**Kick-off memo: autonomous orchard mowing robot**

Fruit growers and tree nurseries among our customers can't find drivers for mowing between and under their trees. We will build and sell them a battery-electric robot that mows the rows unattended. We expect to make 40 a year.

**Work**
- Cut at least 650 mm per pass, at any height from 40 to 100 mm, set remotely. Raise the cutter to 140 mm for travelling.
- Drive at 0.4 m/s unattended, and at 1 m/s under a hand control.
- Run 4 hours per charge on 48 V, with 2.5 kW of motor rating in all.
- Carry other tools of up to 30 kg.

**Ground and weather**
- Climb 10° on wet grass.
- Keep all wheels on the ground with one of them on a 60 mm bump.
- Work in rain and dust, up to 30 °C, and stand hosing down by hand.

**Size**
- At most 850 mm wide, 700 mm high and 1.6 m long, to pass under branches, between supports and on to a small trailer.
- At most 150 kg.

**People**
- If it runs into someone at its unattended speed, on wet grass and on the slopes above, it must stop before anything rigid reaches them, and push with no more than 150 N until then.
- Safety functions to PL d of EN ISO 13849-1.
- One person must be able to change the batteries in the row, without tools and without lifting more than 12 kg.

**Money**
- Parts and shop work should stay under €15,000 a machine. Tooling for the whole product may cost €5,000.

Processes and suppliers are open. Please come back with a layout, the numbers behind it, and a plain list of what is met, missed or still to be tested.

# The design

## What the orchard asks of the machine

Three load cases size most of it.

- **Climbing:** at the 150 kg limit on 10°, with a rolling resistance of 0.1, the wheels must push 256 + 145 = 401 N.
- **Lifting:** a cutter of about 25 kg plus a 30 kg tool weighs 540 N.
- **Touching a person:** from 0.4 m/s, with 50 ms of reaction and 2.8 m/s² of braking on level wet grass, the stop takes 20 + 29 = 49 mm. Down 10°, braking falls to 1.1 m/s² and that stop would take 93 mm, so the limit there is 0.25 m/s: 13 + 28 = 41 mm.

€5,000 of tooling rules out moulds and press tools. The structure will be cut, bent, welded and turned.

## Wheels at the ends, cutter between them

| Choice | Taken | Alternative | Why it loses |
|---|---|---|---|
| Running gear | Two driven front wheels, two free casters | Four driven wheels | Two more 9 kg hub motors replace 2 kg caster wheels, adding 14 kg and two controllers; fixed rear tyres scrub the turf in turns |
| Drive | Geared hub motors | Motors and chains in the body | The body is 308 mm wide inside and the packs take 255; 26 mm a side holds no motor |
| Cutter | Two 370 mm blades | One 650 mm blade | To clear the tyres and the swung casters with its skirts, the machine must grow by more than 50 mm, and it still cuts 78 mm less |
| Cutter lift | Parallelogram | One pair of links | 71 mm down on a 200 mm link would tilt the blades by 21° |

The blade shafts stand 358 mm apart across the machine and 112 mm along it. The cuts overlap by 12 mm and the tips pass 5 mm apart. Total cut is 728 mm.

Skirts close the deck all round: a side discharge would leave 144 mm open at a 100 mm cut, where a foot can reach the blade. The cut grass drops under the deck, which may take more blade power.

## Keeping four wheels down

The casters sit on a beam that rocks 12° each way. At 372 mm between swivels that takes up 77 mm. A 35 mm stainless pin in polymer bushes carries it.

A folded spine, 110 x 74 x 3 mm, joins beam and body. With 500 N on the trailing caster wheels, 676 mm behind the gussets, it sees 338 N m. Its open section of 8.4 cm³ is then at 40 MPa. At the first square holes, 296 N m on 6.8 cm³ give 43 MPa, so a threefold shock takes 55% of S235's yield; fatigue at their corners must still be worked out.

## What each axis needs and has

| Axis | Needs | Has |
|---|---|---|
| Drive wheel, radius 185 mm | 401 N x 0.185 / 2 = 37 N m | 40 N m rated, 100 peak, through 5:1 planetary gears |
| Lift | 540 N x 200 / 125 = 864 N | 1,500 N, self-locking screw |
| Blade | Depends on the grass; to be tested | 2.2 N m at 3,300 rpm, tip speed 64 m/s |

The wheel's axle is held at both ends. Its inner flats pass the torque to the body: 100 N m on a 6 mm lever is 16.7 kN. On the 3 mm side plate alone that would be 930 MPa, so an 8 mm S355 plate is welded behind it. Together they see about 250 MPa, past the S235 plate's yield, so wear under reversing torque must be tested and the S355 plate thickened if it shows.

The actuator's pin runs in a 20 mm slot, so the cutter can ride up 32 mm over a bump on its two rollers. A damper slows its return.

## A bumper that slides and does not jam

The bumper moves 75 mm on two rods against springs that give 47 N at rest and 126 N at full travel. The wings reach 381 mm to each side, just past the deck; at 357 mm, 23 mm of deck a side would meet a person first. A push on a wing tip acts 381 mm off centre, on bushes 116 mm apart. Plain bushes would jam at a friction of 116 / (2 x 381) = 0.15, which dirt easily reaches. Housed ball bushes roll.

Half a millimetre of movement releases two switches, each read on two channels. The hood's handle stands 54 mm behind the bumper's face, so head-on only 54 mm count.

## Materials and processes at 40 a year

| Pieces | Material | Process | What it asks of the shape |
|---|---|---|---|
| Body, hood, spine, beam | S235, mostly 2 to 6 mm | Laser, brake, weld, powder coat | Reliefs at bends; 0.4 mm a side where weldments bolt together |
| Cutter deck | S235, 3 mm | The same | Skirts welded under a flat top |
| Torque plates, lift links | S355, 8 and 6 mm | Laser | Link bores reamed |
| Beam pin, upper link stubs | Stainless 304 | Turned, welded | Journals masked from the paint |
| Link pins, blade hubs | C45 | Turned, zinc plated | – |
| Bumper rods | Hardened shaft, bought ground | Ends tapped | Threads in the soft core |
| Electronics plate | 6061, 5 mm | Laser, tapped | Left bare, to conduct |
| Motor covers, camera housing | PA12 | Powder printing | No mould for 40 to 80 a year |
| Gaskets | Foam | Laser | Squeezed by about a third |

## Bought parts and power

Bought are the hub and blade motors, caster wheels, actuator, damper, ball bushes, controllers and sensors. Two 48 V, 30 Ah packs hold 2,880 Wh. All motors at their rating draw about 62 A with their losses, and the two packs together give 120 A.

A safety controller opens two contactors, switches off the wheel controllers' torque and drops the brakes. It holds unattended travel to 0.4 m/s, and to 0.25 m/s from half a second after the nose dips by more than 1°. It allows 1 m/s only while the hand control's key is held, with the blades off.

## Cables that follow the moving parts

Rear cables run inside the spine. The hood's harness crosses beside the hinge in a 280 mm loop between clips that stand 218 mm apart with the hood open. The cutter's cable hangs in a loop to a sealed plug. Each hub lead ends in a 15 mm plug that passes its grommet and the axle's hole in the side plate, so a wheel comes off with its plug on.

## Building it and opening it again

The welded body comes first, then lift links, spine, cutter, wheels and covers. The bumper's slide is lined up on its own plate at the bench and bolted under the floor. Beam, electronics, packs, bumper and hood follow.

For a battery change, a T-handle opens the hood, a stay latches it, and two thumb screws free the keeper. The packs slide out forward. Four bolts and two plugs free the deck.

## Against the brief

| Target | Verdict |
|---|---|
| Mow rows unattended | Satellite receiver and camera are drawn; keeping to the row under leaves isn't shown and needs field trials |
| Cut 650 mm | Met: 728 |
| Height 40 to 100, raised 140 mm | Met: 30 to 120 cutting, 160 raised, set by the computer |
| 0.4 and 1 m/s | Met on the level, and uphill once the torque is proved: the wheel's 52 rpm gives 1 m/s. Missed downhill, where unattended travel is held to 0.25 m/s |
| 4 h, 48 V, 2.5 kW | Ratings met; 2,880 Wh / 700 W = 4.1 h with the packs fully drained, so no reserve and 4 h not shown; the mean load to be tested, and larger packs fitted unless it proves lower |
| 30 kg tool | Met by the lift, even on top of the deck |
| 10° on wet grass | Torque not shown: 37 of 40 N m rests on an assumed rolling resistance, and a tool on top of the deck (165 kg) needs 41, so the hub motors need a higher rating or proof that they stay cool; it needs a grip of about 0.5 at the driven wheels, to be tested |
| 60 mm bump | Met: 77, and 68 with both casters swung inward |
| Rain, dust, hosing, 30 °C | To be tested; the electronics plate is estimated at 50 °C |
| 850 x 700 x 1,600 mm | Met: 762 x 602 x 1,420 |
| 150 kg | Estimated at 120 to 135; to be weighed |
| Stop before rigid contact | Missed at the sides and the rear, where nothing senses a touch. In front of the bumper: 49 of 54 mm on level ground and, at 0.25 m/s, 41 of 54 mm down 10°, both to be tested; the half second before it slows downhill isn't covered |
| Push of 150 N | Not assured: 126 N at most head-on, 126 / cos 30° = 145 N square to a swept wing; the springs' tolerance or the bushes' drag could use up the last 5 N, so softer springs are needed; the drag and the first impact to be tested |
| PL d | To be validated: controller, tilt sensors, hood switch and radio receiver are rated for it, the switches in the bumper, the stop buttons, the contactors, the wheel controllers, the brakes and the Hall sensors are not, so each function's level must be calculated |
| Battery change | Met: no tools, 9.5 kg a pack |
| €15,000 and €5,000 | Not costed; undriven casters, bought drives and tool-free processes serve it |

Weak spots still open:

- The bumper doesn't cover 1 m/s, where a stop takes 50 + 179 = 229 mm; whether the person at the held key is guard enough must be settled in our risk assessment before release.
- A caster trail of 22 mm keeps the swing small but may steer poorly in soft ground; if a trial shows it, the forks need more trail.

## Not yet safe to mow near people

The model that follows has neither the longer bumper nor the safety edge nor the foot guard below. All three and the test of thrown stones hold up its release:

- Downhill, the unattended 0.4 m/s is missed. To keep it, and to cover the half second before the slowing, the bumper must travel more than 93 mm and stand as far ahead of the handle, on softer springs; that adds at least 39 mm of length.
- Nothing senses a touch at the deck's sides or at the rear. A soft safety edge round the deck's sides, the casters and the wings' tips must stop the machine before anything rigid touches, and the wings must reach out further, to cover the deck with its edge, all within the 850 mm. Turns and reverse must be slow enough to stop within the edge's give, since the tail swings out far faster than the wheels roll.
- A foot can still reach the blades under the skirts: at a 100 mm cut the skirts end 90 mm above the ground, and the blade tips pass as little as 5 mm behind them. A guard that hangs down to the grass and gives way only upwards must keep a foot out at every cutting height, to be tested.
- Thrown stones must be tested, as they can still leave under the skirts.

design.py (build123d, millimetres) builds the pieces and their assembly, and ends with product, the parts list, where each made piece names the folder of its shop programs. Its other words: bodies: what moves as one, the first standing still; joins: how the copies of a body hold; joints: a tree, each at 0 in the pose drawn; stops: copies that meet at the end of a range; loops: pins that close a linkage; couples: gears, screws, belts and cables; followers: pushed along until they touch; rolls: how it runs on the floor; springs: their two ends; cables: drawn only; order: each copy with the way it comes from, and how far; show: about six seconds of the product at work; along: threaded on before the wire is fixed; yearly: how many are made in a year; spec: the ratings, loads, sizes and flows of such a product; drives: what moves each axis; tools: tool points with their payload. Part 1 of 5:

FILE: design.py
"""Orchard mowing robot: two driven wheels under a faceted body, a spine, a rocking caster beam and a lifted two-blade deck.
x runs across, y rearward, z up; the origin lies on the ground under the front axle."""
import math
from functools import cache

from build123d import *


SIDES = (1, -1)  # left, right
LEFT, RIGHT, FORE, AFT, UP, DOWN = (1, 0, 0), (-1, 0, 0), (0, -1, 0), (0, 1, 0), (0, 0, 1), (0, 0, -1)
LOW, HIGH = (Align.CENTER, Align.CENTER, Align.MIN), (Align.CENTER, Align.CENTER, Align.MAX)
CLEAR = {3: 3.4, 4: 4.5, 5: 5.5, 6: 6.6, 8: 9, 10: 11}  # clearance holes
PITCH = {3: 0.5, 4: 0.7, 5: 0.8, 6: 1, 8: 1.25, 10: 1.5}
TAP_DEPTH = {3: 9, 6: 15, 8: 22, 10: 22}  # blind threads
CLINCH = {4: (5.4, 7.9, 2), 5: (6.4, 8.7, 2), 6: (8.7, 11, 4)}  # hole, body, height
WELD_NUT = {4: (6, 9, 3.5), 5: (7, 10, 4), 8: (10.5, 14, 6.5), 10: (12.5, 17, 8)}  # DIN 929: hole, flats, height
SKIN, PLATE, THICK, HEAVY = 2, 3, 4, 6  # sheet thicknesses
FOAM_T, FOAM_GAP = 6, 4  # every foam seal and pad is squeezed by a third; the seals are drawn at free height, half the squeeze in each face
SQUEEZE = FOAM_T - FOAM_GAP
PLAY = 0.2  # end play of a pivot
RUN = 0.06  # play of a polymer bush on its shaft
FIT = 0.4  # gap a side between bent or welded pieces that are bolted together: room for their scatter and the paint

# Front body. A profile is (y of the upright front, z of the knee, z of the top).
HALF_WIDTH = 275
SLOPE = 46
CHIN_Z = 209
NOSE, NOSE_HALF = (-304, 370, 542), 110
RIM, RIM_HALF = (-266, 352, 498), 155  # the hood's lower edge
HOOD_END_Y, HOOD_NOTCH_X, HOOD_NOTCH_Y = 253, 133, 195
COVER_IN, COVER_OUT = (-263, 350, 496), (-224, 333, 468)
COVER_REAR_IN, COVER_REAR_OUT, COVER_HEEL_Z, COVER_TAB = 195, 152, 370, 34
COVER_EAR = [(42, 168, 10), (-33, 168, 10), (-77, CHIN_Z)]  # the side plate's ear round the axle
COVER_SCREWS = [(-242, 285), (-60, 475), (135, 475), (174, 415)]
EYE_X, EYE_Y, EYE_SEAT_Z, EYE_TURN = 183, -13, 500, 35
BOSS_D, BOSS_L = 22, 18

# Tub
TUB, TUB_HALF = (-260, 348, 492), 157
TUB_IN = TUB_HALF - PLATE
TUB_LOW_Z, TUB_TOE_Y, TUB_REAR_Y = 155, -212, 191
BELLY_TOE_Y, BELLY_LUG_X, BELLY_LUG_YS, BELLY_SCREW_X = -230, 126, (-202, -57), 138
LIP_X, TAPE_W = 143, 10  # inner edge of the rain lips, and the foam tape on them
FLOOR_Z, FLOOR_FRONT_Y = 220, -298
BULKHEAD_Y, SEAL_XS, SEAL_W, HARNESS_NOTCH = 80, (-60, 104), 14, (-98, 517)
GUSSET_TOP_Z, GUSSET_FOOT_Z, GUSSET_END_Y = 530, 297, 212
WEB_ZS, WEB_W = (304, 446), 42
CLIP_BORE, DECK_CLIP_BORE, CLIP_ARM, CLIP_FOOT, WEB_CLIP, HOOD_CLIP_X, HOOD_CLIP_YS = 12, 15, 14, 2, (10, 34), -66, (195, 100)  # cable clips
GROMMETS = {"spine": (0, 492), "hood": (-82, 470), "deck": (82, 462), "lift": (-25, 468)}
GROMMET_HOLE, GROMMET_BORE = 20, 15
RISER_Y, HUB_LEAD_X, BUMPER_LEAD_X, MAINS_X = 65, 104, 136, 36  # where the leads climb the bulkhead
RISERS = [(x, RISER_Y) for x in (HUB_LEAD_X, -HUB_LEAD_X, BUMPER_LEAD_X)]  # cable holes in the floor
RISER_CLIP_BORE, MAINS_CLIP_Z, HUB_CLIP_Z, BUMPER_CLIP_Z = 8, 438, 456, 395
HUB_PLUG_D, HUB_PLUG_L, HUB_PLUG_Z = 15, 70, 310  # the plug passes the axle's hole, its nut and the grommet
FAN_AT, FAN_W, FAN_T, FAN_SCREWS, FAN_BORE, FAN_HUB, FILTER_T, FILTER_FOOT = (-107, 398), 80, 25, 71.5, 76, 35, 10, 2  # 80 mm fan
AIR_SLOT, AIR_PITCH, OUTLET_AT, OUTLET_L, BAFFLE_Y = 9, 12, (72, -285), 16, 45
PACK_W, PACK_H, PACK_FRONT_Y, PACK_REAR_Y, PACK_X = 125, 186, -240, 50, 65
PACK_PLUG, PACK_PAD_T = (32, 16, 14), 3  # plug: width, height, length
SOCKET_Z, SOCKET_SCREW, SOCKET_SIZE, SOCKET_LEAD_IN, COMBINER_Z = 315, 30, (44, 36, 27), 3, 375
RAIL_H, RAIL_X = 14, 130
KEEPER_HALF, KEEPER_H, KEEPER_SCREW, KEEPER_Y = 126, 45, (90, -262), PACK_FRONT_Y - FOAM_GAP
SHELF_Z, SHELF_YS, SHELF_W, MOUNT_X, MOUNT_H = 412, (-120, 44), 24, 133, 15
HEAT_T, HEAT_HALF, HEAT_YS, CONVERTER_AT = 5, 140, (-136, 58), (-72, -156)
TRIM_LEG, TRIM_T, TRIM_GRIP = 6, 1.5, 0.2  # edge trim: its lips close so much further than the plate lets them
HEAT_TOP = SHELF_Z + MOUNT_H + HEAT_T
FLANGE_T = 3  # foot of a bought electronics module
# modules: (width, length over the feet, height, sockets in each row)
DRIVER, CONVERTER, CONTACTOR, BREAKER, COMPUTER = (62, 88, 32, 3), (40, 88, 24, 2), (40, 70, 52, 3), (40, 80, 58, 3), (80, 110, 38, 4)
FUSES, SAFETY, RADIO, TILT = (46, 88, 36, 4), (80, 92, 38, 5), (44, 76, 26, 1), (30, 66, 18, 1)
RADIO_Z, TILT_Z, TILT_ARM = 410, 335, 70  # on the bulkhead's back, and along the right lower link
INTERLOCK, INTERLOCK_AT, INTERLOCK_SCREWS, INTERLOCK_GAP = (40, 26, 17), (76, 517), 18, 7  # the hood's switch and its tag
# flat modules: (width, length over the feet, height, sockets in one long wall, sockets in the other)
ROUTER, RECEIVER, COMBINER = (54, 106, 24, 7, 0), (44, 80, 18, 0, 3), (50, 100, 24, 6, 4)
SOCKET_W, SOCKET_DEPTH = 10, 5
POWER_Y, DRIVER_X, SWITCHGEAR_X, LOGIC_Y, COMPUTER_X, BLADE_CONTACTOR_X, SAFETY_X = 6, 96, 44, -88, -67, 10, 79
BOARD_AT, BOARD_L, BOARD_W, BOARD_T, BOARD_HOLES, STANDOFF_H = (66, -166), 92, 60, 2, (82, 50), 8
BOARD_PLUGS = {"computer": (-29, 21), "lift": (-14, 21), "right brake": (0, 21), "safety": (14, 19), "left brake": (29, 21)}

# Drive wheels: tyre 3.50-8 on a geared hub motor
WHEEL_R, WHEEL_X, TYRE_HALF, CARCASS_R, LUGS = 185, 215, 48, 174, 18
BEAD_R, BEAD_HALF, RIM_LIP_R = 101, 31, 112
AXLE_D, AXLE_FLATS, AXLE_BORE, AXLE_THREAD = 20, 16, 12, 12  # inner end M20 x 1.5
HUB_HALF, DRUM_R, HUB_RATIO, SUN_R = WHEEL_X - TUB_HALF, 80, 5, 14  # gearing
TORQUE_T = 8
AXLE_END = -HUB_HALF - PLATE - TORQUE_T - AXLE_THREAD
CLAMP_SCREWS, CLAMP_T, CLAMP_L = 48, 8, 20  # shaft support SHF20

# Hatch and what the hood carries; s runs up the slope from the knee
HATCH_T, GASKET_W, SPACER_D, HATCH_HALF, HATCH_LOW_S = 2, 12, 10, 106, 3
HUMP_Z, HUMP_HALF, HUMP_END_Y, HUMP_FOOT_Y, HATCH_END_Y = 581, 74, 50, 92, 226
HATCH_SCREW_X, HATCH_SCREW_S, HATCH_SCREW_Y = 94, 16, 214
HATCH_RAIL_IN, HATCH_RAIL_YS = 83, (-110, 15)
STOP_S, STOP_HOLE, LEGEND_D, LEGEND_T = 142, 22.3, 68, 0.5  # panel hole of a 22 mm button
SEAM_STEP, SEAM_TOP_S, SEAM_W, SEAM_DEPTH = 48, 220, 0.5, 0.3
CAMERA_HALF, CAMERA_Y, CAMERA_Z, CAMERA_W, CAMERA_H, CAMERA_SCREW = 53, -141, 565, 24, 20, (36, 262)
CAMERA_L, CAMERA_WINDOW, CAMERA_SEAL, CAMERA_SEAL_T, CAMERA_SEAL_GAP = 22, (28, 23), (92, 35), 3, 2
ANTENNA_YS, ANTENNA_W, ANTENNA_H, ANTENNA_SCREWS, ANTENNA_FOOT = (-93, 776), 50, 21, 62, 4
BLADE_ANTENNA_Y, ROUTER_Y, RECEIVER_Y, HARNESS_HOLE = -14, 34, -66, (-56, -52)
LAMP_L, LAMP_W, LAMP_H, LAMP_SCREWS, LAMP_S = 112, 44, 9, 90, 112
LOCK_Z, LOCK_D, LOCK_FLATS, LOCK_DEPTH, CAM_T, CAM_L, HANDLE_L = 248, 19, 16, 18.5, 4, 38, 76
NOSE_BUFFER_X = 80
HINGE_X, HINGE_Y, HINGE_RISE, HINGE_T, HINGE_SCREWS, HOOD_OPEN = 77, 255, 4, 3, (24, 14), 125
BUFFER_D, BUFFER_H, BUFFER_X, BUFFER_REACH, REST_HALF, REST_SCREW = 14, 10, 24, 21, 34, (22, 300)
STAY_X, STAY_FOOT, STAY_HEAD, STAY_NOTCH = BOSS_L - TUB_IN, (-75, 455), (175, 494), (126, 142, 464)  # on the right
STAY_LUG_YS, STAY_LUG_FOOT = (-30, 16), 18  # from the pin
STAY_SLEEVE_L, STAY_BAR_L, STAY_W, STAY_PIN = 215, 228, 16, (10, 4, 11)  # pin: shoulder, its length, thread's length

# Bumper
BUMPER_Y, BUMPER_HALF, BUMPER_ZS, SWEEP = -398, 148, (167, 195), 30
BUMPER_END_L, BUMPER_END_ZS, BUMPER_KEEL = 141, (169, 253), (58, 133)
KEEL_SLOT, KEEL_PITCH = (24, 8), 54
BUMPER_CREST = (132, -378, 206)
BUMPER_SCREW_XS, BUMPER_SCREW_Z, BUMPER_EYE_X = (90, 130), 181, 66
WING_SCREWS, WING_L, WING_LOW_Z, WING_TIP_Z, WING_EYE = [(76, 176), (128, 176), (128, 232)], 271, 164, 211, (35, 172)  # the wings reach just past the deck
LINK_Z, KNEE, WRIST = 194, (160, -324), (110, -368)
CARRIAGE_Y, CARRIAGE_HALF, BUMPER_TRAVEL, WRIST_PITCH = -296, 159, 75, 18  # a stop from 0.4 m/s on wet grass takes 49, and the lock's handle lies 54 back
ROD_D, ROD_X, ROD_Z, GUIDE_YS = 16, 70, 176, (-150, -34)
BLOCK_W, BLOCK_L, BLOCK_H, BLOCK_WING, BLOCK_AXIS, BLOCK_SCREWS, BLOCK_THREAD = 50, 44, 38.5, 32.5, 19, (36, 34), 12  # linear ball bush unit SC16UU
GUIDE_Z, GUIDE_HALF, GUIDE_BOSS_X, GUIDE_BOSS_YS = ROD_Z + BLOCK_AXIS, 120, 108, (-155, -35)  # the guide plate's underside
END_STOP_D, END_STOP_L, END_STOP_STUD, END_STOP_X = 30, 40, 20, 26
GUIDE_FRONT_Y = CARRIAGE_Y + BUMPER_TRAVEL + END_STOP_L
FLAG_Y, FLAG_HALF = GUIDE_YS[1] + BLOCK_L / 2, 34
SPRING_D, SPRING_WIRE, SPRING_COILS, SPRING_FREE = 26, 1.8, 14, 160  # the pair gives 47 N at rest and 126 N at full travel
SPRING_FITTED = GUIDE_FRONT_Y - CARRIAGE_Y
SWITCH_X, SWITCH_REACH, SWITCH_TAIL, SWITCH_T, SWITCH_HOLES = 20, 9, 13, 10.3, [(-11.1, 5.15), (11.1, -5.15)]  # V3 switch
STRIKER_REACH = 6  # set so that each plunger is 0.5 past its switching point
SWITCH_Y, SWITCH_Z = FLAG_Y - STRIKER_REACH - SWITCH_REACH, GUIDE_Z - SWITCH_T

# Spine
SPINE_HALF, SPINE_LOW_Z, SPINE_TOP_Z, SPINE_FRONT_Y, SPINE_BROW_Y, SPINE_END_Y = 55, 465, 539, 86, 817, 868
SQUARE, SQUARE_STEP, SQUARE_FIRST_Y, SQUARE_ZS = 7, 46, 295, (478, 523)
SPINE_SLOT_Y, SPINE_SLOT_L = 552, 46
SPINE_BOLTS = [(100, 515), *[(y, z) for y in (155, 198) for z in (515, 480)]]
GUSSET_IN, GUSSET_OUT, PILOT_L = SPINE_HALF + FIT, SPINE_HALF + FIT + PLATE, 8
TAIL_LOW_S, TAIL_STOP_S = 41, -5  # down the slope from its middle
TAIL_SWITCH_X, TAIL_SWITCH_D, TAIL_SWITCH_L = 34, 19, 30  # key switch and reset button, M19 x 1
INSERT_SCREWS, INSERT_YS, INSERT_TOP_Z = [(433, 485), (617, 519)], (408, 858), 533
INSERT_HALF, HAND_HOLE_Y = SPINE_HALF - PLATE - FIT, 745
LID_HALF, LID_TAPER_Y, LID_END_Y = 100, 283, 545
DOME_Y, DOME_R, DOME_H, DOME_SEAM, SPINE_EYE_Y = 384, 56, 54, 30, 484

# Rear beam and casters
BEAM_Y, BEAM_HALF, BEAM_W, BEAM_LOW_Z, BEAM_TOP_Z = 866, 237, 92, 345, 438
CAP_IN_X, CAP_LOW_Z, CAP_SCREWS = 76, 382, [(228, -24), (228, 24), (140, 0)]
PIVOT_Z, PIVOT_D, PIVOT_BORE, SLEEVE_D, SLEEVE_L, ROCK = 411, 35, 29, 45, 96, 12
PIVOT_BUSH = (35, 39, 26, 47, 2)  # bore, outside, length, flange, its thickness
YOKE_HALF, YOKE_IN, PAD_T, PAD_W = 72, SLEEVE_L / 2 + PIVOT_BUSH[4] + 0.5, 4, 20
PIVOT_SCREWS, PIVOT_HEAD_D, PIVOT_HEAD_L, YOKE_HOLE = 72, 54, 12, (51, 33)
SWIVEL_X, TRAIL, CASTER_R, CASTER_HALF, CASTER_BEAD_R, BLOCKS = 186, 22, 130, 41, 51, 24
FORK_TOP_Z, FORK_IN, FORK_FRONT, FORK_REAR, FORK_LIP = 327, 54, -22, 82, (-42, 291)
FORK_BEND = 10  # the least that 6 mm S355 takes
FORK_WINDOW = [(23, 190, 4), (48, 291, 10), (6, 291, 10)]
HOUSING_D, HOUSING_FLANGE, HOUSING_LOW_Z, HOUSING_PCD = 60, 88, 335, 74
BEARING = (25, 52, 15)  # 6205
BEARING_ZS, CLIP_T, CLIP_D = (342, 377), 2, 55  # DIN 472 circlip
STEM_TOP_Z = BEARING_ZS[1] + BEARING[2]

# Tool lift
LINK_L, LINK_T, LINK_END_Y, LINK_ZS, LINK_CRANK = 200, 6, 310, (265, 492), (145, -45)  # links
LINK_PIVOT_Y = LINK_END_Y - LINK_L
LINK_BUSH, TUBE_BUSH = (12, 14, 7, 20, 1), (16, 18, 17, 24, 1)
CARRIER_IN = 114
LINK_IN = CARRIER_IN - PLAY - LINK_BUSH[4] - LINK_T
PIN_HEAD, PIN_BORE = 3, 8.2
SHIM = (8.4, 24, 2)  # picked from 0.5 to 4 thick, to suit the welded tub's width and centre the links
PIVOT_ROD_HALF = TUB_IN - SHIM[2]
TUBE_D, TUBE_WALL, TUBE_HALF = 25, 4, PIVOT_ROD_HALF - TUBE_BUSH[4] - PLAY
LEVER_L, LEVER_GAP, LUG_GAP, FLOAT, JACK_TOP, JACK_SHUT, JACK_STROKE = 125, 21, 22, 20, (228, 516), 214, 100
JACK_FOOT = (LINK_PIVOT_Y + LEVER_L, LINK_ZS[0])
JACK_OUT = math.dist(JACK_TOP, JACK_FOOT) - JACK_SHUT
DAMPER_TOP, DAMPER_ARM, DAMPER_SHUT, DAMPER_STROKE, DAMPER_PIN, POST_D = (150, 450), 80, 147, 75, (10, 10), 16  # pin: shoulder, its length
DAMPER_FOOT, DAMPER_X = (LINK_PIVOT_Y + DAMPER_ARM, LINK_ZS[0]), GUSSET_IN - BOSS_L - DAMPER_PIN[1] / 2
CARRIER = [(288, 229, 8), (520, 229, 20), (600, 247, 5), (331, 506, 12), (266, 506, 10), (266, 485, 10), (288, 425, 20)]
CARRIER_SQUARES, CARRIER_SPARE = [(456, 250), (553, 255)], (282, 493)
CARRIER_WINDOW = [(333, 294, 5), (497, 294, 5), (333, 452, 5)]
CARRIER_RIB_Z, CARRIER_RIB_YS, CARRIER_RIB_W = 282, (296, 555), 14
CROSS_D, CROSS_YS, CROSS_Z = 16, (353, 528), 247
TRAY_HALF, TRAY_Z, TRAY_YS = 103, 272, (333, 552)
BOX_SIZE, BOX_Y, BOX_WALL, BOX_LID, BOX_DRIVER_X, GLAND_X, GLAND_Z = (200, 120, 76), 484, 3, 22, 46, 72, 30
BOX_SCREWS, BOX_THREAD, SEAL_RING = (180, 60), 11, (4.1, 7, 1)
BOX_SOCKET_L, BLADE_PLUG_D, BLADE_PLUG_THREAD, BLADE_PLUG_L = 8, 16, 7, 28
PLUG_AT, PLUG_TILT, PLUG_MIDDLE, PLUG_L = (312, 400), 25, (-14, 16, 13), 78

# Mowing deck
DECK_Z, DECK_LOW_Z, DECK_HALF = 148, 91, 374
DECK_FRONT = [(371, 338), (270, 328), (180, 290), (-130, 209), (-215, 209), (-371, 226)]
DECK_REAR = [(-371, 516), (-280, 613), (-40, 613), (90, 707), (374, 707)]
SPINDLES = [(179, 514), (-179, 402)]  # staggered as far as the tyre ahead and the caster behind allow: the cuts overlap by 12
HANGER_YS, HANGER_Z, DECK_RIB_H, DECK_RIB_W = (330, 584), 168, 39, 15
ROLLER_R, ROLLER_L, ROLLER_Z, ROLLER_AHEAD, ROLLER_AXLE = 38, 73, 118, 48, 12  # the rollers stand 11 below the skirts
ROLLER_YS = (DECK_FRONT[0][1] - ROLLER_AHEAD, DECK_FRONT[-1][1] - ROLLER_AHEAD)
ROLLER_X, ROLLER_ARM_LAP = DECK_HALF - ROLLER_L / 2 - 1, 89
MOTOR_R, MOTOR_H, MOTOR_SCREWS, SHAFT_D, SPIGOT_D = 46, 101, 74, 17, 50
COWL_FLATS, COWL_WALL = 112, 3
BLADE_R, BLADE_W, BLADE_T, BLADE_Z, BLADE_SCREWS = 185, 50, 3.5, 101, 44
HUB_D, HUB_FLANGE, HUB_FLANGE_T, HUB_L, KEY_W, BLADE_WASHER = 32, 60, 10, 28, 5, (8.4, 23, 4)
SHAFT_END = BLADE_Z + 1 - DECK_Z  # the shaft centres the blade


# ---------------------------------------------------------------- places and features

def at(point, way=UP, across=None):
    """The place at point whose z axis looks along way."""
    return Plane(point, x_dir=across, z_dir=way).location


def brow(profile):
    """y at which a profile's slope reaches its top."""
    front, knee, top = profile
    return front + (top - knee) / math.tan(math.radians(SLOPE))


def ridge(profile, x):
    """Chin, knee and brow of a profile that stands at x."""
    return [(x, profile[0], CHIN_Z), (x, profile[0], profile[1]), (x, brow(profile), profile[2])]


def spot(plane, *point):
    return tuple(plane.from_local_coords(point))


def outline(*corners):
    """A flat face through the corners; a third number rounds that corner."""
    face = Face(Wire.make_polygon([c[:2] for c in corners]))
    for c in corners:
        if len(c) > 2:
            face = face.fillet_2d(c[2], [face.vertices().sort_by_distance(c[:2])[0]])
    return face


def both(half):
    """Corners of a symmetric outline from those of its half at +x."""
    return [*half, *[(-c[0], *c[1:]) for c in reversed(half)]]


def drill(plane, d, points, reach=10):
    """Holes of diameter d, reach deep to both sides of the plane."""
    with Locations(*[plane.location * Pos(*p) for p in points]):
        Hole(d / 2, reach)


def tap(place, d):
    """A blind thread that runs against the z axis of place, with its core hole and drill point."""
    core, deep, drilled = d - PITCH[d], TAP_DEPTH[d], TAP_DEPTH[d] + 3 * PITCH[d]
    with Locations(place):
        Cylinder(d / 2, deep, align=HIGH, mode=Mode.SUBTRACT)
        Cylinder(core / 2, drilled, align=HIGH, mode=Mode.SUBTRACT)
    with Locations(place * Pos(0, 0, -drilled)):
        Cone(0, core / 2, 0.3 * core, align=HIGH, mode=Mode.SUBTRACT)


def spin(*profile, mode=Mode.ADD):
    """Revolves the (radius, z) corners about z."""
    revolve(Plane.XZ * outline(*profile), Axis.Z, mode=mode)


def ring(inner, outer, low, high, mode=Mode.ADD):
    spin((inner, low), (outer, low), (outer, high), (inner, high), mode=mode)


def fold(t, inward, *panels, radius=None):
    """Sheet of thickness t, bent at an inside radius (t, if none is given). A panel is the corners of one flat face (a fourth number rounds a corner);
    the metal lies toward inward from the first. Each later panel is bent from the earliest one that it touches, and meets the others in a seam."""
    corners = [[Vector(p[:3]) for p in panel] for panel in panels]
    rims = [list(zip(c, c[1:] + c[:1])) for c in corners]
    normals = [sum((p.cross(q) for p, q in rim), Vector()).normalized() for rim in rims]
    inside = {0: normals[0] * math.copysign(1, normals[0].dot(Vector(inward)))}
    faces, bends, radius = [], [], radius or t
    for panel, points in zip(panels, corners):
        face = Face(Wire.make_polygon(points))
        for p in panel:
            if len(p) > 3:
                face = face.fillet_2d(p[3], [face.vertices().sort_by_distance(p[:3])[0]])
        faces.append(face)

    def touch(i, j):
        for a, b in rims[j]:
            along = (b - a).normalized()
            for p, q in rims[i]:
                low, high = sorted(((p - a).dot(along), (q - a).dot(along)))
                low, high = max(low, 0), min(high, (b - a).length)
                if high - low > t and all((v - a).cross(along).length < 1e-4 for v in (p, q)):
                    return a + along * low, a + along * high, along.cross(normals[j]), (q - p).normalized().cross(normals[i])

    def trim(k, a, b, out, back, bent):
        along, ends = (b - a).normalized(), []
        for end, way in ((a, -1), (b, 1)):
            free = any((end - c).length < 1e-4 for c in corners[k])
            ends.append(end + along * way * (3 * back + t) * free)
            if bent and not free:  # bend relief
                slot = Plane(end + along * way * t / 2, x_dir=out, z_dir=normals[k]) * outline((-back - t, -t / 2, 0.45 * t), (t, -t / 2), (t, t / 2), (-back - t, t / 2, 0.45 * t))
                faces[k] = faces[k].cut(slot).face()
        faces[k] = faces[k].cut(Face(Wire.make_polygon([ends[0] + out * 0.01, ends[1] + out * 0.01, ends[1] - out * back, ends[0] - out * back]))).face()

    for i in range(1, len(panels)):
        for j in range(i):
            if found := touch(i, j):
                a, b, out, back_out = found
                angle, convex, bent = out.get_angle(-back_out), back_out.dot(inside[j]) < 0, i not in inside
                back = (radius * bent + t * convex) * math.tan(math.radians(angle / 2)) + 0.15 * (not bent)
                if bent:
                    axis = back_out.cross(out).normalized()
                    inside[i] = inside[j].rotate(Axis((0, 0, 0), axis), angle)
                    bends.append((i, j, a, b, out * back, back_out * back, axis, angle, convex))
                trim(j, a, b, out, back, bent)
                trim(i, a, b, back_out, back, bent)
    solids = [Solid.extrude(face, inside[k] * t) for k, face in enumerate(faces)]
    for i, j, a, b, set_j, set_i, axis, angle, convex in bends:
        along, low, high = (b - a).normalized(), 0, (b - a).length
        for k, start in ((j, a - set_j), (i, a - set_i)):
            stations = [(Vector(v) - start).dot(along) for v in faces[k].vertices() if (Vector(v) - start).cross(along).length < 1e-4]
            low, high = max(low, min(stations)), min(high, max(stations))
        meeting = [sum(any((end - c).length < 1e-4 for c in points) for points in corners) > 2 for end in (a, b)]  # corner relief
        p, q = a - set_j + along * (low + t / 2 * meeting[0]), a - set_j + along * (high - t / 2 * meeting[1])
        section = Face(Wire.make_polygon([p, q, q + inside[j] * t, p + inside[j] * t]))
        solids.append(Solid.revolve(section, angle, Axis(p + inside[j] * (radius + t if convex else -radius), axis)))
    return solids[0].fuse(*solids[1:], tol=1e-5).clean()


def band(*stations):
    """Panels between neighbouring stations, each a pair of points."""
    return [[a[0], a[1], b[1], b[0]] for a, b in zip(stations, stations[1:])]


def slope_way(angle):
    return Vector(0, math.cos(math.radians(angle)), math.sin(math.radians(angle)))


TOP_Z = NOSE[2]
ROOF_FALL, CHAMFER_FALL = (COVER_IN[2] - COVER_OUT[2]) / (HALF_WIDTH - TUB_HALF), (TOP_Z - RIM[2]) / (RIM_HALF - NOSE_HALF)
HOOD_SLOPE = Plane((0, NOSE[0], NOSE[1]), x_dir=LEFT, z_dir=slope_way(SLOPE + 90))
HATCH_SLOPE = HOOD_SLOPE.offset(FOAM_GAP + HATCH_T)
HATCH_Z = TOP_Z + FOAM_GAP + HATCH_T
HINGE_Z = TOP_Z + HINGE_RISE
SPINE_TAIL = Plane((0, (SPINE_BROW_Y + SPINE_END_Y) / 2, (SPINE_TOP_Z + SPINE_LOW_Z) / 2), x_dir=LEFT, z_dir=(0, SPINE_TOP_Z - SPINE_LOW_Z, SPINE_END_Y - SPINE_BROW_Y))
OPEN_WAY = slope_way(180 - HOOD_OPEN)  # along the open hood, from its hinge
REST_FACE = Plane(Vector(0, HINGE_Y, HINGE_Z) + slope_way(90 - HOOD_OPEN) * (BUFFER_H - HINGE_RISE), x_dir=LEFT, z_dir=slope_way(270 - HOOD_OPEN))
PLUNGER = at((6.3, SWITCH_REACH, SWITCH_T / 2), AFT)
STAY_LUG_X = STAY_X - WELD_NUT[8][2] - PLATE
STAY_WAY = Vector(0, *STAY_HEAD) - Vector(0, *STAY_FOOT)
LINK_ANGLE = math.degrees(math.atan2(KNEE[1] - WRIST[1], KNEE[0] - WRIST[0]))
WRIST_STEP = (WRIST_PITCH * math.cos(math.radians(LINK_ANGLE)), WRIST_PITCH * math.sin(math.radians(LINK_ANGLE)))
JACK_PLACE, DAMPER_PLACE = [at((x, *top), (0, foot[0] - top[0], foot[1] - top[1]), (0, top[1] - foot[1], foot[0] - top[0])) for x, top, foot in ((0, JACK_TOP, JACK_FOOT), (DAMPER_X, DAMPER_TOP, DAMPER_FOOT))]


def hatch_s(z):
    """How far up the slope the hatch reaches the height z."""
    return (z - HATCH_SLOPE.origin.Z) / math.sin(math.radians(SLOPE))


def lamp_plane(side):
    """The middle of a lamp on the hood's sloping chamfer, x up the slope."""
    inner, outer = Vector(ridge(NOSE, side * NOSE_HALF)[1]), Vector(ridge(RIM, side * RIM_HALF)[1])
    return Plane((inner + outer) / 2 + slope_way(SLOPE) * LAMP_S, x_dir=slope_way(SLOPE), z_dir=(outer - inner).cross(slope_way(SLOPE)) * side)


def swept(side, along, z, behind=0):
    """A point on the bumper's swept end."""
    c, s = math.cos(math.radians(SWEEP)), math.sin(math.radians(SWEEP))
    return side * (BUMPER_HALF + along * c - behind * s), BUMPER_Y + along * s + behind * c, z


def swept_way(side):
    return Vector(swept(side, 0, 0)) - Vector(swept(side, 0, 0, 1))


def feet(size):
    """Screw holes of an electronics module."""
    return [(0, s * (size[1] / 2 - 5)) for s in SIDES]


def socket_seat(size, row, k):
    """Floor of a module's socket k, in its rear (1), middle (0) or front (-1) row."""
    width, length, height, sockets = size
    return (k - (sockets - 1) / 2) * width / (sockets + 0.3), row * (length / 2 - 20), height - SOCKET_DEPTH


def wall_seat(size, wall, k):
    """Floor of a flat module's socket k, in its wall at -x (-1) or +x (1); it looks out of the socket."""
    width, length, height, *counts = size
    sockets = counts[wall > 0]
    return at((wall * (width / 2 - SOCKET_DEPTH), (k - (sockets - 1) / 2) * (length - 22) / (sockets + 0.3), (height + FLANGE_T) / 2), (wall, 0, 0), UP)


def grid(x, y):
    return [(i * x / 2, j * y / 2) for j in SIDES for i in SIDES]


SHELF_UNITS = [(DRIVER, Pos(DRIVER_X, POWER_Y)), (DRIVER, Pos(-DRIVER_X, POWER_Y)), (CONVERTER, Pos(CONVERTER_AT) * Rot(0, 0, 90)), (CONTACTOR, Pos(SWITCHGEAR_X, POWER_Y)),
               (BREAKER, Pos(-SWITCHGEAR_X, POWER_Y)), (COMPUTER, Pos(COMPUTER_X, LOGIC_Y) * Rot(0, 0, 90)), (FUSES, Pos(0, POWER_Y)),
               (CONTACTOR, Pos(BLADE_CONTACTOR_X, LOGIC_Y)), (SAFETY, Pos(SAFETY_X, LOGIC_Y) * Rot(0, 0, 90))]
HUMP_UNITS = [(ROUTER, Pos(0, ROUTER_Y) * Rot(0, 0, 90)), (RECEIVER, Pos(0, RECEIVER_Y) * Rot(0, 0, 90))]
BOX_UNITS = [(DRIVER, Pos(s * BOX_DRIVER_X, BOX_Y)) for s in SIDES]
COMBINER_PLACE = at((0, BULKHEAD_Y, COMBINER_Z), FORE, UP)
RADIO_PLACE, *TILT_PLACES = at((0, BULKHEAD_Y + PLATE, RADIO_Z), AFT, UP), at((0, BULKHEAD_Y + PLATE, TILT_Z), AFT, UP), at((-LINK_IN, LINK_PIVOT_Y + TILT_ARM, LINK_ZS[0]), LEFT, UP)
FAN_PLACE = at((FAN_AT[0], BULKHEAD_Y + PLATE, FAN_AT[1]), AFT, RIGHT)
RISER_CLIPS = [at((x + s * CLIP_ARM, BULKHEAD_Y, z), FORE, (s, 0, 0)) for x, z, s in (
    *[(s * MAINS_X, MAINS_CLIP_Z, -s) for s in SIDES], *[(s * HUB_LEAD_X, HUB_CLIP_Z, s) for s in SIDES], (BUMPER_LEAD_X, BUMPER_CLIP_Z, -1))]
PLUG_CLIPS = [at((s * (HUB_LEAD_X + CLIP_ARM), BULKHEAD_Y, HUB_PLUG_Z + HUB_PLUG_L / 4), FORE, (s, 0, 0)) for s in SIDES]


def unit_screws(units):
    return [tuple((place * Pos(*p)).position)[:2] for size, place in units for p in feet(size)]


BOARD_SCREWS = [(BOARD_AT[0] + x, BOARD_AT[1] + y) for x, y in grid(*BOARD_HOLES)]
MOUNTS = [(s * MOUNT_X, y) for y in SHELF_YS for s in SIDES]
STRIKER_XS, STRIKER_Z = [s * SWITCH_X + PLUNGER.position.X for s in SIDES], SWITCH_Z + SWITCH_T / 2
BELLY_SCREWS = [(s * BELLY_SCREW_X, y) for y in BELLY_LUG_YS for s in SIDES]
GUIDE_BOSSES = [(s * GUIDE_BOSS_X, y) for y in GUIDE_BOSS_YS for s in SIDES]
GUIDE_BLOCKS = [(s * ROD_X, y) for y in GUIDE_YS for s in SIDES]
GUIDE_SCREWS = [(x + u, y + v) for x, y in GUIDE_BLOCKS for u, v in grid(*BLOCK_SCREWS)]
COMBINER_SCREWS = [(x, COMBINER_Z) for _, x in feet(COMBINER)]
SOCKET_SCREWS = [(s * PACK_X, SOCKET_Z + k * SOCKET_SCREW) for s in SIDES for k in SIDES]
HINGE_XS = [s * HINGE_X + k * HINGE_SCREWS[0] / 2 for s in SIDES for k in SIDES]
HOUSING_SCREWS = grid(HOUSING_PCD / math.sqrt(2), HOUSING_PCD / math.sqrt(2))
BACK_UNIT_SCREWS = [place * Pos(*p) for size, place in ((RADIO, RADIO_PLACE), (TILT, TILT_PLACES[0])) for p in feet(size)]
FAN_SEATS = [FAN_PLACE * Pos(*p) for p in grid(FAN_SCREWS, FAN_SCREWS)]
INTERLOCK_XS, TAG_Y = [INTERLOCK_AT[0] + s * INTERLOCK_SCREWS / 2 for s in SIDES], BULKHEAD_Y - 1.5 * INTERLOCK[2] - INTERLOCK_GAP
HATCH_RAIL_SCREWS = [(s * HATCH_SCREW_X, y) for s in SIDES for y in HATCH_RAIL_YS]
# the hatch's seams: from x, to x, s
HATCH_SEAMS = [*[(-HATCH_HALF, HATCH_HALF, STOP_S + k * SEAM_STEP) for k in (-2, -1, 1)],
               *[(side * inner, side * HATCH_HALF, s) for inner, s in ((LEGEND_D / 2, STOP_S), (CAMERA_HALF, SEAM_TOP_S)) for side in SIDES]]


# ---------------------------------------------------------------- tub

def axle_hole():
    """Takes the flats of the hub motor's axle."""
    with BuildSketch(Plane.YZ) as hole:
        Circle(AXLE_D / 2 + 0.1)
        Rectangle(AXLE_FLATS + 0.2, 2 * AXLE_D, mode=Mode.INTERSECT)
    return hole.sketch


def make_side_plate():
    front, knee, top = TUB
    with BuildPart() as plate:
        with BuildSketch(Plane.YZ):
            add(outline((TUB_TOE_Y, TUB_LOW_Z, 3), (BULKHEAD_Y + 12, TUB_LOW_Z, 10), (LINK_PIVOT_Y + 35, LINK_ZS[0] - 20, 20), (TUB_REAR_Y, COVER_HEEL_Z, 20), (TUB_REAR_Y, top, 4),
                        (brow(TUB), top, 4), (front, knee, 4), (front, CHIN_Z + 2, 3), (TUB_TOE_Y, CHIN_Z + 2, 2)))
        extrude(amount=PLATE / 2, both=True)
        extrude(Pos(0, 0, WHEEL_R) * axle_hole(), PLATE, both=True, mode=Mode.SUBTRACT)
        drill(Plane.YZ, 8, COVER_SCREWS)  # the cover floats by 1 and is set to the axle
        drill(Plane.YZ, CLEAR[8], [(LINK_PIVOT_Y, LINK_ZS[0])])
        drill(Plane.YZ, 16, [(LINK_PIVOT_Y, LINK_ZS[1])])  # key notch for the upper link's screw
        drill(Plane.YZ, 12, [SPINE_BOLTS[2]])  # key hole for the spine's screw
    return plate.part


def under_chamfers(side, depth, inner, outer, low):
    """Three panels that lie depth under the hood's top, sloping and front chamfer, between x = inner and outer, from the bulkhead down to z = low."""
    crease, edge = [[Vector(p) for p in ridge(profile, side * x)] for profile, x in ((NOSE, NOSE_HALF), (RIM, RIM_HALF))]
    ways = [Vector(UP), slope_way(SLOPE), Vector(AFT)]
    front, slope, top = [Plane(a, z_dir=(b - a).cross(way) * side).offset(-depth) for a, b, way in zip(crease, edge, ways)]
    ends = [top.intersect(Plane.XZ.offset(-BULKHEAD_Y)), top.intersect(slope), slope.intersect(front), front.intersect(Plane.XY.offset(low))]
    return band(*[[tuple(end.intersect(Plane.YZ.offset(side * x))) for x in (inner, outer)] for end in ends])


def make_rain_lip(side=1):
    """Reaches up under the hood's edge. With the side plate and the wheel cover it forms a gutter that drains to both ends."""
    with BuildPart() as lip:
        add(fold(SKIN, DOWN, *under_chamfers(side, SKIN + FOAM_GAP, LIP_X, TUB_IN, FLOOR_Z)))
    return lip.part


def make_right_rain_lip():
    return make_rain_lip(-1)


def make_lip_seal(side):
    """Foam tape along a rain lip."""
    inner = LIP_X + (FOAM_T - SQUEEZE / 2) * math.sin(math.atan(CHAMFER_FALL))
    with BuildPart() as tape:
        add(fold(FOAM_T, DOWN, *under_chamfers(side, SKIN - SQUEEZE / 2, inner, inner + TAPE_W / math.hypot(1, CHAMFER_FALL), FLOOR_Z), radius=2 * SKIN - SQUEEZE / 2))
    return tape.part


def make_torque_plate():
    with BuildPart() as plate:
        with BuildSketch(Plane.YZ):
            RectangleRounded(70, 44, 8)
        extrude(amount=TORQUE_T / 2, both=True)
        extrude(axle_hole(), TORQUE_T, both=True, mode=Mode.SUBTRACT)
    return plate.part


def make_battery_floor():
    with BuildPart() as floor:
        with BuildSketch():
            add(outline(*both([(NOSE_HALF - 4, FLOOR_FRONT_Y, 4), (TUB_IN, TUB[0] + 3), (TUB_IN, BULKHEAD_Y)])))
            with Locations((0, NOSE[0] + LOCK_DEPTH + CAM_T / 2 + 1)):
                RectangleRounded(76, CAM_T + 4, 2, mode=Mode.SUBTRACT)  # the lock's cam drops through here
            with Locations(*[(s * OUTLET_AT[0], OUTLET_AT[1]) for s in SIDES]), GridLocations(AIR_PITCH, 0, 5, 1):
                SlotOverall(OUTLET_L, AIR_SLOT, rotation=90, mode=Mode.SUBTRACT)  # the cooling air leaves here
        extrude(amount=-PLATE)
        drill(Plane.XY, GROMMET_HOLE, RISERS)
        drill(Plane.XY, WELD_NUT[5][0], [(s * KEEPER_SCREW[0], KEEPER_SCREW[1]) for s in SIDES])
    return floor.part


def make_battery_rail():
    with BuildPart() as rail:
        with BuildSketch(Plane.YZ):
            add(outline((PACK_FRONT_Y + 12, 0), (PACK_REAR_Y - 10, 0), (PACK_REAR_Y - 10, RAIL_H, 3), (PACK_FRONT_Y + 32, RAIL_H, 10), (PACK_FRONT_Y + 12, 4)))
        extrude(amount=PLATE / 2, both=True)
    return rail.part


def make_air_baffle():
    """Shuts the channel beside a pack, so that the fan's air passes over and under the heat plate."""
    inner, top = PACK_X + PACK_W / 2 + 2, SHELF_Z - THICK
    with BuildPart() as baffle:
        with BuildSketch(Plane.XZ):
            add(outline((inner, FLOOR_Z), (TUB_IN - 4, FLOOR_Z), (TUB_IN, FLOOR_Z + 4), (TUB_IN, top - 4), (TUB_IN - 4, top), (inner, top)))
        extrude(amount=SKIN / 2, both=True)
    return baffle.part


def make_belly_lug():
    with BuildPart() as lug:
        with BuildSketch(Plane.XZ):
            add(outline((BELLY_LUG_X, TUB_LOW_Z, 3), (TUB_IN, TUB_LOW_Z), (TUB_IN, TUB_LOW_Z + 34), (BELLY_LUG_X, TUB_LOW_Z + 16, 5)))
        extrude(amount=HEAVY / 2, both=True)
        tap(at((BELLY_SCREW_X, 0, TUB_LOW_Z), DOWN), 3)
    return lug.part


def make_bulkhead():
    """Its top follows the hood, but for a notch each for the hood's harness and stay."""
    top, (right, left), (harness, sill), (inner, outer, low) = TOP_Z - SKIN - FOAM_GAP, SEAL_XS, HARNESS_NOTCH, STAY_NOTCH
    shoulder = top - 8

    def eaves(x):
        return x, TUB[2] - 2 + (TUB_IN - abs(x)) * CHAMFER_FALL

    crease = TUB_IN - (shoulder - eaves(TUB_IN)[1]) / CHAMFER_FALL
    wall = [(TUB_IN, TUB_LOW_Z), eaves(TUB_IN), (crease, shoulder), (left, shoulder), (left, top), (right, top), (right, sill + 4), (right - 8, sill), (harness, sill), (harness, shoulder),
            (-crease, shoulder), eaves(-inner), (-inner, low), (-outer, low), eaves(-outer), eaves(-TUB_IN), (-TUB_IN, TUB_LOW_Z)]
    with BuildPart() as bulkhead:
        add(fold(PLATE, FORE, [(x, PLATE, z) for x, z in wall], [(left, PLATE, top), (left, -SEAL_W - 8, top, 3), (right, -SEAL_W - 8, top, 3), (right, PLATE, top)]))
        drill(Plane.XZ, GROMMET_HOLE, GROMMETS.values())
        drill(Plane.XZ, WELD_NUT[4][0], SOCKET_SCREWS + COMBINER_SCREWS)
        drill(Plane.XZ, 4, [(seat.position.X, seat.position.Z) for seat in RISER_CLIPS + PLUG_CLIPS + BACK_UNIT_SCREWS + FAN_SEATS] + [(x, INTERLOCK_AT[1]) for x in INTERLOCK_XS])
        with BuildSketch(Plane.XZ):  # the fan's grille
            for k in range(6):
                offset = (k - 2.5) * AIR_PITCH
                with Locations((FAN_AT[0] + offset, FAN_AT[1])):
                    SlotCenterToCenter(2 * math.sqrt((FAN_BORE - AIR_SLOT) ** 2 / 4 - offset ** 2), AIR_SLOT, rotation=90)
        extrude(amount=-PLATE, mode=Mode.SUBTRACT)
    return bulkhead.part


def foam_strip(length, t=FOAM_T):
    with BuildPart() as strip:
        with BuildSketch():
            RectangleRounded(length, SEAL_W, 2)
        extrude(amount=t)
    return strip.part


def make_hood_seal():
    return foam_strip(SEAL_XS[1] - SEAL_XS[0] - 4)


def make_keeper_pad():
    """Presses both packs home into their sockets."""
    return foam_strip(2 * KEEPER_HALF - 16)


def make_pack_pad():
    """Holds the packs' plug ends down on the floor."""
    return foam_strip(2 * KEEPER_HALF - 16, PACK_PAD_T)


def make_gusset():
    y = BULKHEAD_Y + PLATE
    with BuildPart() as gusset:
        with BuildSketch(Plane.YZ):
            add(outline((y, GUSSET_FOOT_Z), (y + WEB_W + 6, GUSSET_FOOT_Z, 4), (GUSSET_END_Y, SPINE_LOW_Z - 6, 20), (GUSSET_END_Y, GUSSET_TOP_Z, 6), (y, GUSSET_TOP_Z)))
        extrude(amount=PLATE / 2, both=True)
        drill(Plane.YZ, CLEAR[8], SPINE_BOLTS)
        drill(Plane.YZ, 12.3, [(LINK_PIVOT_Y, LINK_ZS[1])])
        drill(Plane.YZ, 12, [DAMPER_TOP])  # sets the damper's boss on the left, and lets the key through on the right
    return gusset.part


def web(length):
    """Stiffens the bulkhead between the gussets and the side plates; its front corners are clipped to clear their welds."""
    with BuildPart() as plate:
        with BuildSketch():
            add(outline(*both([(length / 2 - 4, 0), (length / 2, 4), (length / 2, WEB_W)])))
        extrude(amount=THICK / 2, both=True)
        drill(Plane.XY, 4, [(s * WEB_CLIP[0], WEB_CLIP[1]) for s in SIDES])  # for a cable clip
    return plate.part


def make_middle_web():
    return web(2 * GUSSET_IN)


def make_outer_web():
    return web(TUB_IN - GUSSET_OUT)


def make_shelf_bar():
    with BuildPart() as bar:
        with BuildSketch():
            Rectangle(2 * TUB_IN, SHELF_W)
        extrude(amount=-THICK)
        drill(Plane.XY, 4, [(s * MOUNT_X, 0) for s in SIDES])
    return bar.part


def make_belly_pan():
    half, toe = TUB_IN - 0.5, BELLY_TOE_Y
    with BuildPart() as pan:
        add(fold(SKIN, DOWN, both([(half, toe, 0), (half, BULKHEAD_Y - 0.5, 0, 4)]), both([(half, toe, 0), (half, toe - 18, 5, 4)])))
        drill(Plane.XY, CLEAR[3], BELLY_SCREWS)
        with BuildSketch():
            with Locations((0, -130)), GridLocations(50, 0, 5, 1):
                SlotOverall(70, 6, rotation=90)  # drains
        extrude(amount=-SKIN, mode=Mode.SUBTRACT)
    return pan.part


def make_battery_keeper():
    with BuildPart() as keeper:
        add(fold(SKIN, UP, both([(KEEPER_HALF, KEEPER_Y, 0), (KEEPER_HALF, KEEPER_Y - 30, 0, 6)]), both([(KEEPER_HALF, KEEPER_Y, 0), (KEEPER_HALF, KEEPER_Y, KEEPER_H, 6)])))
        drill(Plane.XY, CLEAR[5], [(s * KEEPER_SCREW[0], KEEPER_SCREW[1]) for s in SIDES])
    return keeper.part


def make_heat_plate():
    """Two tongues at the front carry the converter and the stop board; the stop button dips between them."""
    front, rear = HEAT_YS
    tongues = [corner for (x, y), half, reach in ((CONVERTER_AT, CONVERTER[1] / 2 + 2, CONVERTER[0] / 2 + 2), (BOARD_AT, BOARD_L / 2 + 2, BOARD_W / 2 + 2))
               for corner in ((x - half, front, 3), (x - half, y - reach, 6), (x + half, y - reach, 6), (x + half, front, 3))]
    with BuildPart() as plate:
        with BuildSketch():
            add(outline(*both([(HEAT_HALF, front, 6), (HEAT_HALF, rear, 6)]), *tongues))
        extrude(amount=-HEAT_T)
        drill(Plane.XY, CLEAR[4], MOUNTS)
        drill(Plane.XY, 4, unit_screws(SHELF_UNITS))
        drill(Plane.XY, 3, BOARD_SCREWS)
    return plate.part


def make_stop_board():
    with BuildPart() as board:
        with BuildSketch():
            Rectangle(BOARD_L, BOARD_W)
        extrude(amount=BOARD_T)
        drill(Plane.XY, 3.2, grid(*BOARD_HOLES))
    return board.part

# ---------------------------------------------------------------- covers, hood and hatch

def make_wheel_cover(side=1):  # its corner seams are welded and ground; drawn as butted edges
    outer = [*ridge(COVER_OUT, HALF_WIDTH), (HALF_WIDTH, COVER_REAR_OUT, COVER_OUT[2]), (HALF_WIDTH, COVER_REAR_OUT, COVER_HEEL_Z)]
    inner = [*ridge(COVER_IN, TUB_HALF), (TUB_HALF, COVER_REAR_IN, COVER_IN[2]), (TUB_HALF, COVER_REAR_IN, COVER_HEEL_Z)]
    tabs = []
    for a, b in zip(map(Vector, inner), map(Vector, inner[1:])):
        along = (b - a).normalized()
        into = along.cross(Vector(LEFT)) * COVER_TAB
        tabs.append([tuple(p) for p in (a, b, b - along * (COVER_TAB + 2) + into, a + along * (COVER_TAB + 2) + into)])
    with BuildPart() as cover:
        add(fold(SKIN, RIGHT, [*outer, *[(HALF_WIDTH, *c) for c in COVER_EAR]], *band(*zip(outer, inner)), *tabs))
        drill(Plane.YZ.offset(HALF_WIDTH), AXLE_D + 2, [(0, WHEEL_R)])
        drill(Plane.YZ.offset(HALF_WIDTH), CLEAR[6], [(s * CLAMP_SCREWS / 2, WHEEL_R) for s in SIDES])
        drill(Plane.YZ.offset(TUB_HALF), CLINCH[6][0], COVER_SCREWS, SKIN + 0.5)
        roof = Plane((EYE_X, EYE_Y, COVER_IN[2] - ROOF_FALL * (EYE_X - TUB_HALF)), z_dir=(ROOF_FALL, 0, 1)).offset(-SKIN / 2)
        with BuildSketch(Plane(roof.origin + Vector(ROOF_FALL * SKIN / 2, 0, 0), x_dir=(1, 0, -ROOF_FALL), z_dir=roof.z_dir)):
            SlotOverall(BOSS_D + 1.3, BOSS_D + 0.2)  # the boss stands upright in the sloping roof
        extrude(amount=2 * SKIN, both=True, mode=Mode.SUBTRACT)
        if side < 0:
            mirror(about=Plane.YZ, mode=Mode.REPLACE)
    return cover.part


def make_right_wheel_cover():
    return make_wheel_cover(-1)


def make_cover_rib():
    """Leads the lifting eye's load to the cover's inner flange and outer face."""
    def roof(x, drop=0):
        return x, COVER_IN[2] - ROOF_FALL * (x - TUB_HALF) - SKIN * math.hypot(1, ROOF_FALL) - drop

    inner, outer, seat = TUB_HALF + SKIN, HALF_WIDTH - SKIN, EYE_SEAT_Z - BOSS_L
    near, far = EYE_X - BOSS_D / 2 - 0.2, EYE_X + BOSS_D / 2 + 0.2
    with BuildPart() as rib:
        with BuildSketch(Plane.XZ):
            add(outline(roof(inner, 32), roof(outer, 40), roof(outer, 5), roof(outer - 5), roof(far), (far, seat), (near, seat), roof(near), roof(inner + 5), roof(inner, 5)))
        extrude(amount=PLATE / 2, both=True)
    return rib.part


def make_eye_boss():
    with BuildPart() as boss:
        Cylinder(BOSS_D / 2, BOSS_L, align=HIGH)
        chamfer(boss.edges().filter_by(GeomType.CIRCLE), 0.5)
        Hole(8 / 2)
    return boss.part


def make_hood():  # its corner seams are welded and ground; drawn as butted edges
    left, right = [[*ridge(NOSE, s * NOSE_HALF), (s * NOSE_HALF, HOOD_END_Y, TOP_Z)] for s in SIDES]
    notch_z = TOP_Z - (HOOD_NOTCH_X - NOSE_HALF) * CHAMFER_FALL
    chamfers = []
    for s, crease in zip(SIDES, (left, right)):
        edge = ridge(RIM, s * RIM_HALF)
        chamfers += [[crease[2], crease[3], (s * HOOD_NOTCH_X, HOOD_END_Y - 4, notch_z, 3), (s * HOOD_NOTCH_X, HOOD_NOTCH_Y, notch_z, 2), (s * RIM_HALF, HOOD_NOTCH_Y, RIM[2], 3), edge[2]],
                     *band(*zip(crease, edge))[::-1]]
    top, front = Plane.XY.offset(TOP_Z), Plane.XZ.offset(-NOSE[0])
    with BuildPart() as hood:
        add(fold(SKIN, DOWN, *band(*zip(left, right))[::-1], *chamfers))
        drill(top, CLINCH[5][0], [*[(x, HINGE_Y - HINGE_SCREWS[1]) for x in HINGE_XS], *[(s * HATCH_SCREW_X, HATCH_SCREW_Y) for s in SIDES]], 3)
        drill(top, CLINCH[4][0], [*unit_screws(HUMP_UNITS), *[(HOOD_CLIP_X, y) for y in HOOD_CLIP_YS], *[(x, TAG_Y) for x in INTERLOCK_XS]], 3)
        drill(top, CLEAR[5], HATCH_RAIL_SCREWS, 3)
        drill(top, GROMMET_HOLE, [HARNESS_HOLE], 3)
        drill(HOOD_SLOPE, CLINCH[5][0], [(s * HATCH_SCREW_X, HATCH_SCREW_S) for s in SIDES], 3)
        drill(HOOD_SLOPE, 52, [(0, STOP_S)], 3)
        with BuildSketch(front), Locations((0, LOCK_Z)):  # flats keep the lock's body from turning
            Circle(LOCK_D / 2 + 0.15)
            Rectangle(LOCK_FLATS + 0.3, 2 * LOCK_D, mode=Mode.INTERSECT)
        extrude(amount=-SKIN, mode=Mode.SUBTRACT)
        for s in SIDES:
            drill(lamp_plane(s), CLINCH[4][0], [(k * LAMP_SCREWS / 2, 0) for k in SIDES], 3)
            drill(lamp_plane(s), 7, [(0, 0)], 3)
    return hood.part


def make_stay_lug():
    """Origin on the stay's pin, in the outer face; its foot is welded under the hood's chamfer. The nut on its inner face seats the pin's shoulder."""
    high = TOP_Z - (-STAY_LUG_X - NOSE_HALF) * CHAMFER_FALL - SKIN * math.hypot(1, CHAMFER_FALL) - STAY_HEAD[1]
    toe, (front, rear) = Vector(1, 0, CHAMFER_FALL).normalized() * STAY_LUG_FOOT, STAY_LUG_YS
    with BuildPart() as lug:
        add(fold(PLATE, LEFT, [(0, front, -12, 8), (0, rear, -12, 8), (0, rear, high), (0, front, high)],
                 [(0, front, high), (0, rear, high), (toe.X, rear, high + toe.Z, 3), (toe.X, front, high + toe.Z, 3)]))
        drill(Plane.YZ, WELD_NUT[8][0], [(0, 0)])
    return lug.part


def make_hatch():  # its corner seams are welded and ground; drawn as butted edges
    low = [(*spot(HATCH_SLOPE, s * HATCH_HALF, HATCH_LOW_S), 8) for s in SIDES]
    shoulder = [spot(HATCH_SLOPE, s * HATCH_HALF, hatch_s(HATCH_Z)) for s in SIDES]
    crown = [spot(HATCH_SLOPE, s * HUMP_HALF, hatch_s(HUMP_Z)) for s in SIDES]
    nape = [(s * HUMP_HALF, HUMP_END_Y, HUMP_Z) for s in SIDES]
    foot = [(s * HATCH_HALF, HUMP_FOOT_Y, HATCH_Z) for s in SIDES]
    end = [(s * HATCH_HALF, HATCH_END_Y, HATCH_Z, 8) for s in SIDES]
    top = Plane.XY.offset(HUMP_Z)
    with BuildPart() as hatch:
        add(fold(HATCH_T, DOWN, *band(crown, nape, foot, end), [crown[0], shoulder[0], *low, shoulder[1], crown[1]], *[[crown[k], nape[k], foot[k], shoulder[k]] for k in (0, 1)]))
        drill(HATCH_SLOPE, STOP_HOLE, [(0, STOP_S)], 3)
        drill(HATCH_SLOPE, CLEAR[5], [(s * HATCH_SCREW_X, HATCH_SCREW_S) for s in SIDES], 3)
        drill(HATCH_SLOPE, CLEAR[3], [(s * CAMERA_SCREW[0], CAMERA_SCREW[1]) for s in SIDES], 3)
        drill(Plane.XY.offset(HATCH_Z), CLEAR[5], [(s * HATCH_SCREW_X, HATCH_SCREW_Y) for s in SIDES], 3)
        drill(top, CLINCH[4][0], [(s * ANTENNA_SCREWS / 2, ANTENNA_YS[0]) for s in SIDES], 3)
        drill(top, 8, [(0, ANTENNA_YS[0]), (0, BLADE_ANTENNA_Y - 16)], 3)
        with BuildSketch(HATCH_SLOPE):  # the camera's back passes here
            with Locations((0, CAMERA_SCREW[1])):
                RectangleRounded(*CAMERA_WINDOW, 2)
        extrude(amount=-HATCH_T, mode=Mode.SUBTRACT)
        with BuildSketch(HATCH_SLOPE):
            for start, end, s in HATCH_SEAMS:
                with Locations(((start + end) / 2, s)):
                    Rectangle(abs(end - start), SEAM_W)
        extrude(amount=-SEAM_DEPTH, mode=Mode.SUBTRACT)
    return hatch.part


def make_hatch_rail():
    """Welded in along the foot of the hump's side, flush with the hatch's underside: the flange that presses the gasket there."""
    def inside(run):
        """How far in the inner face lies, in a panel of the hump that rises over that run."""
        return HATCH_T * math.hypot(run, HUMP_Z - HATCH_Z) / (HUMP_Z - HATCH_Z)

    front, rear = spot(HATCH_SLOPE, 0, hatch_s(HATCH_Z))[1] + HATCH_T / math.sin(math.radians(SLOPE)), HUMP_FOOT_Y - inside(HUMP_FOOT_Y - HUMP_END_Y)
    outer = HATCH_HALF - inside(HATCH_HALF - HUMP_HALF)
    with BuildPart() as rail:
        with BuildSketch():
            add(outline((HATCH_RAIL_IN, front), (outer, front), (outer, rear), (HATCH_RAIL_IN, rear)))
        extrude(amount=HATCH_T / 2, both=True)
        drill(Plane.XY, CLINCH[5][0], HATCH_RAIL_SCREWS[:2])
    return rail.part


def gasket(closed, open_end, screw, *more):
    """A U of foam with its legs along y, and an eye round each spacer. Its open end butts on the other gasket at the brow."""
    inner, way = HATCH_HALF - GASKET_W, math.copysign(1, open_end - closed)
    end, eye = open_end + way * (FOAM_GAP - SQUEEZE / 4) * math.tan(math.radians(SLOPE / 2)), HATCH_SCREW_X - SPACER_D
    with BuildPart() as strip:
        with BuildSketch():
            add(outline(*both([(eye, closed + way * GASKET_W, 2), (eye, screw + way * SPACER_D, 5), (inner, screw + way * SPACER_D, 2), (inner, end), (HATCH_HALF, end), (HATCH_HALF, closed, 8)])))
            for y in more:
                with Locations((0, y)), GridLocations(2 * HATCH_SCREW_X, 0, 2, 1):
                    Circle(SPACER_D)
        extrude(amount=FOAM_T)
        drill(Plane.XY, SPACER_D + 0.5, [(s * HATCH_SCREW_X, y) for s in SIDES for y in (screw, *more)])
    return strip.part


def make_slope_gasket():
    return gasket(HATCH_LOW_S, (TOP_Z - NOSE[1]) / math.sin(math.radians(SLOPE)), HATCH_SCREW_S)


def make_top_gasket():
    return gasket(HATCH_END_Y, brow(NOSE), HATCH_SCREW_Y, *HATCH_RAIL_YS)


def make_camera_housing():
    back = spot(HATCH_SLOPE, 0, hatch_s(HUMP_Z - 3))[1:]
    chin = spot(HATCH_SLOPE, 0, (CAMERA_Y + 2 - HATCH_SLOPE.origin.Y) / math.cos(math.radians(SLOPE)))[1:]
    face = Plane((0, CAMERA_Y, CAMERA_Z), x_dir=LEFT, z_dir=FORE)
    with BuildPart() as housing:
        with BuildSketch(Plane.YZ):
            add(outline(chin, back, (back[0], HUMP_Z), (CAMERA_Y, HUMP_Z, 2), (CAMERA_Y, chin[1])))
        extrude(amount=CAMERA_HALF, both=True)
        with BuildSketch(face):
            RectangleRounded(CAMERA_W + 0.4, CAMERA_H + 0.4, 4.2)
        extrude(amount=-CAMERA_L - 0.2, mode=Mode.SUBTRACT)
        with BuildSketch(HATCH_SLOPE), Locations((0, CAMERA_SCREW[1])):  # recess for the gasket
            RectangleRounded(*CAMERA_SEAL, 4)
        extrude(amount=CAMERA_SEAL_GAP, mode=Mode.SUBTRACT)
        drill(HATCH_SLOPE, 2.3, [(s * CAMERA_SCREW[0], CAMERA_SCREW[1]) for s in SIDES], 13)
    return housing.part
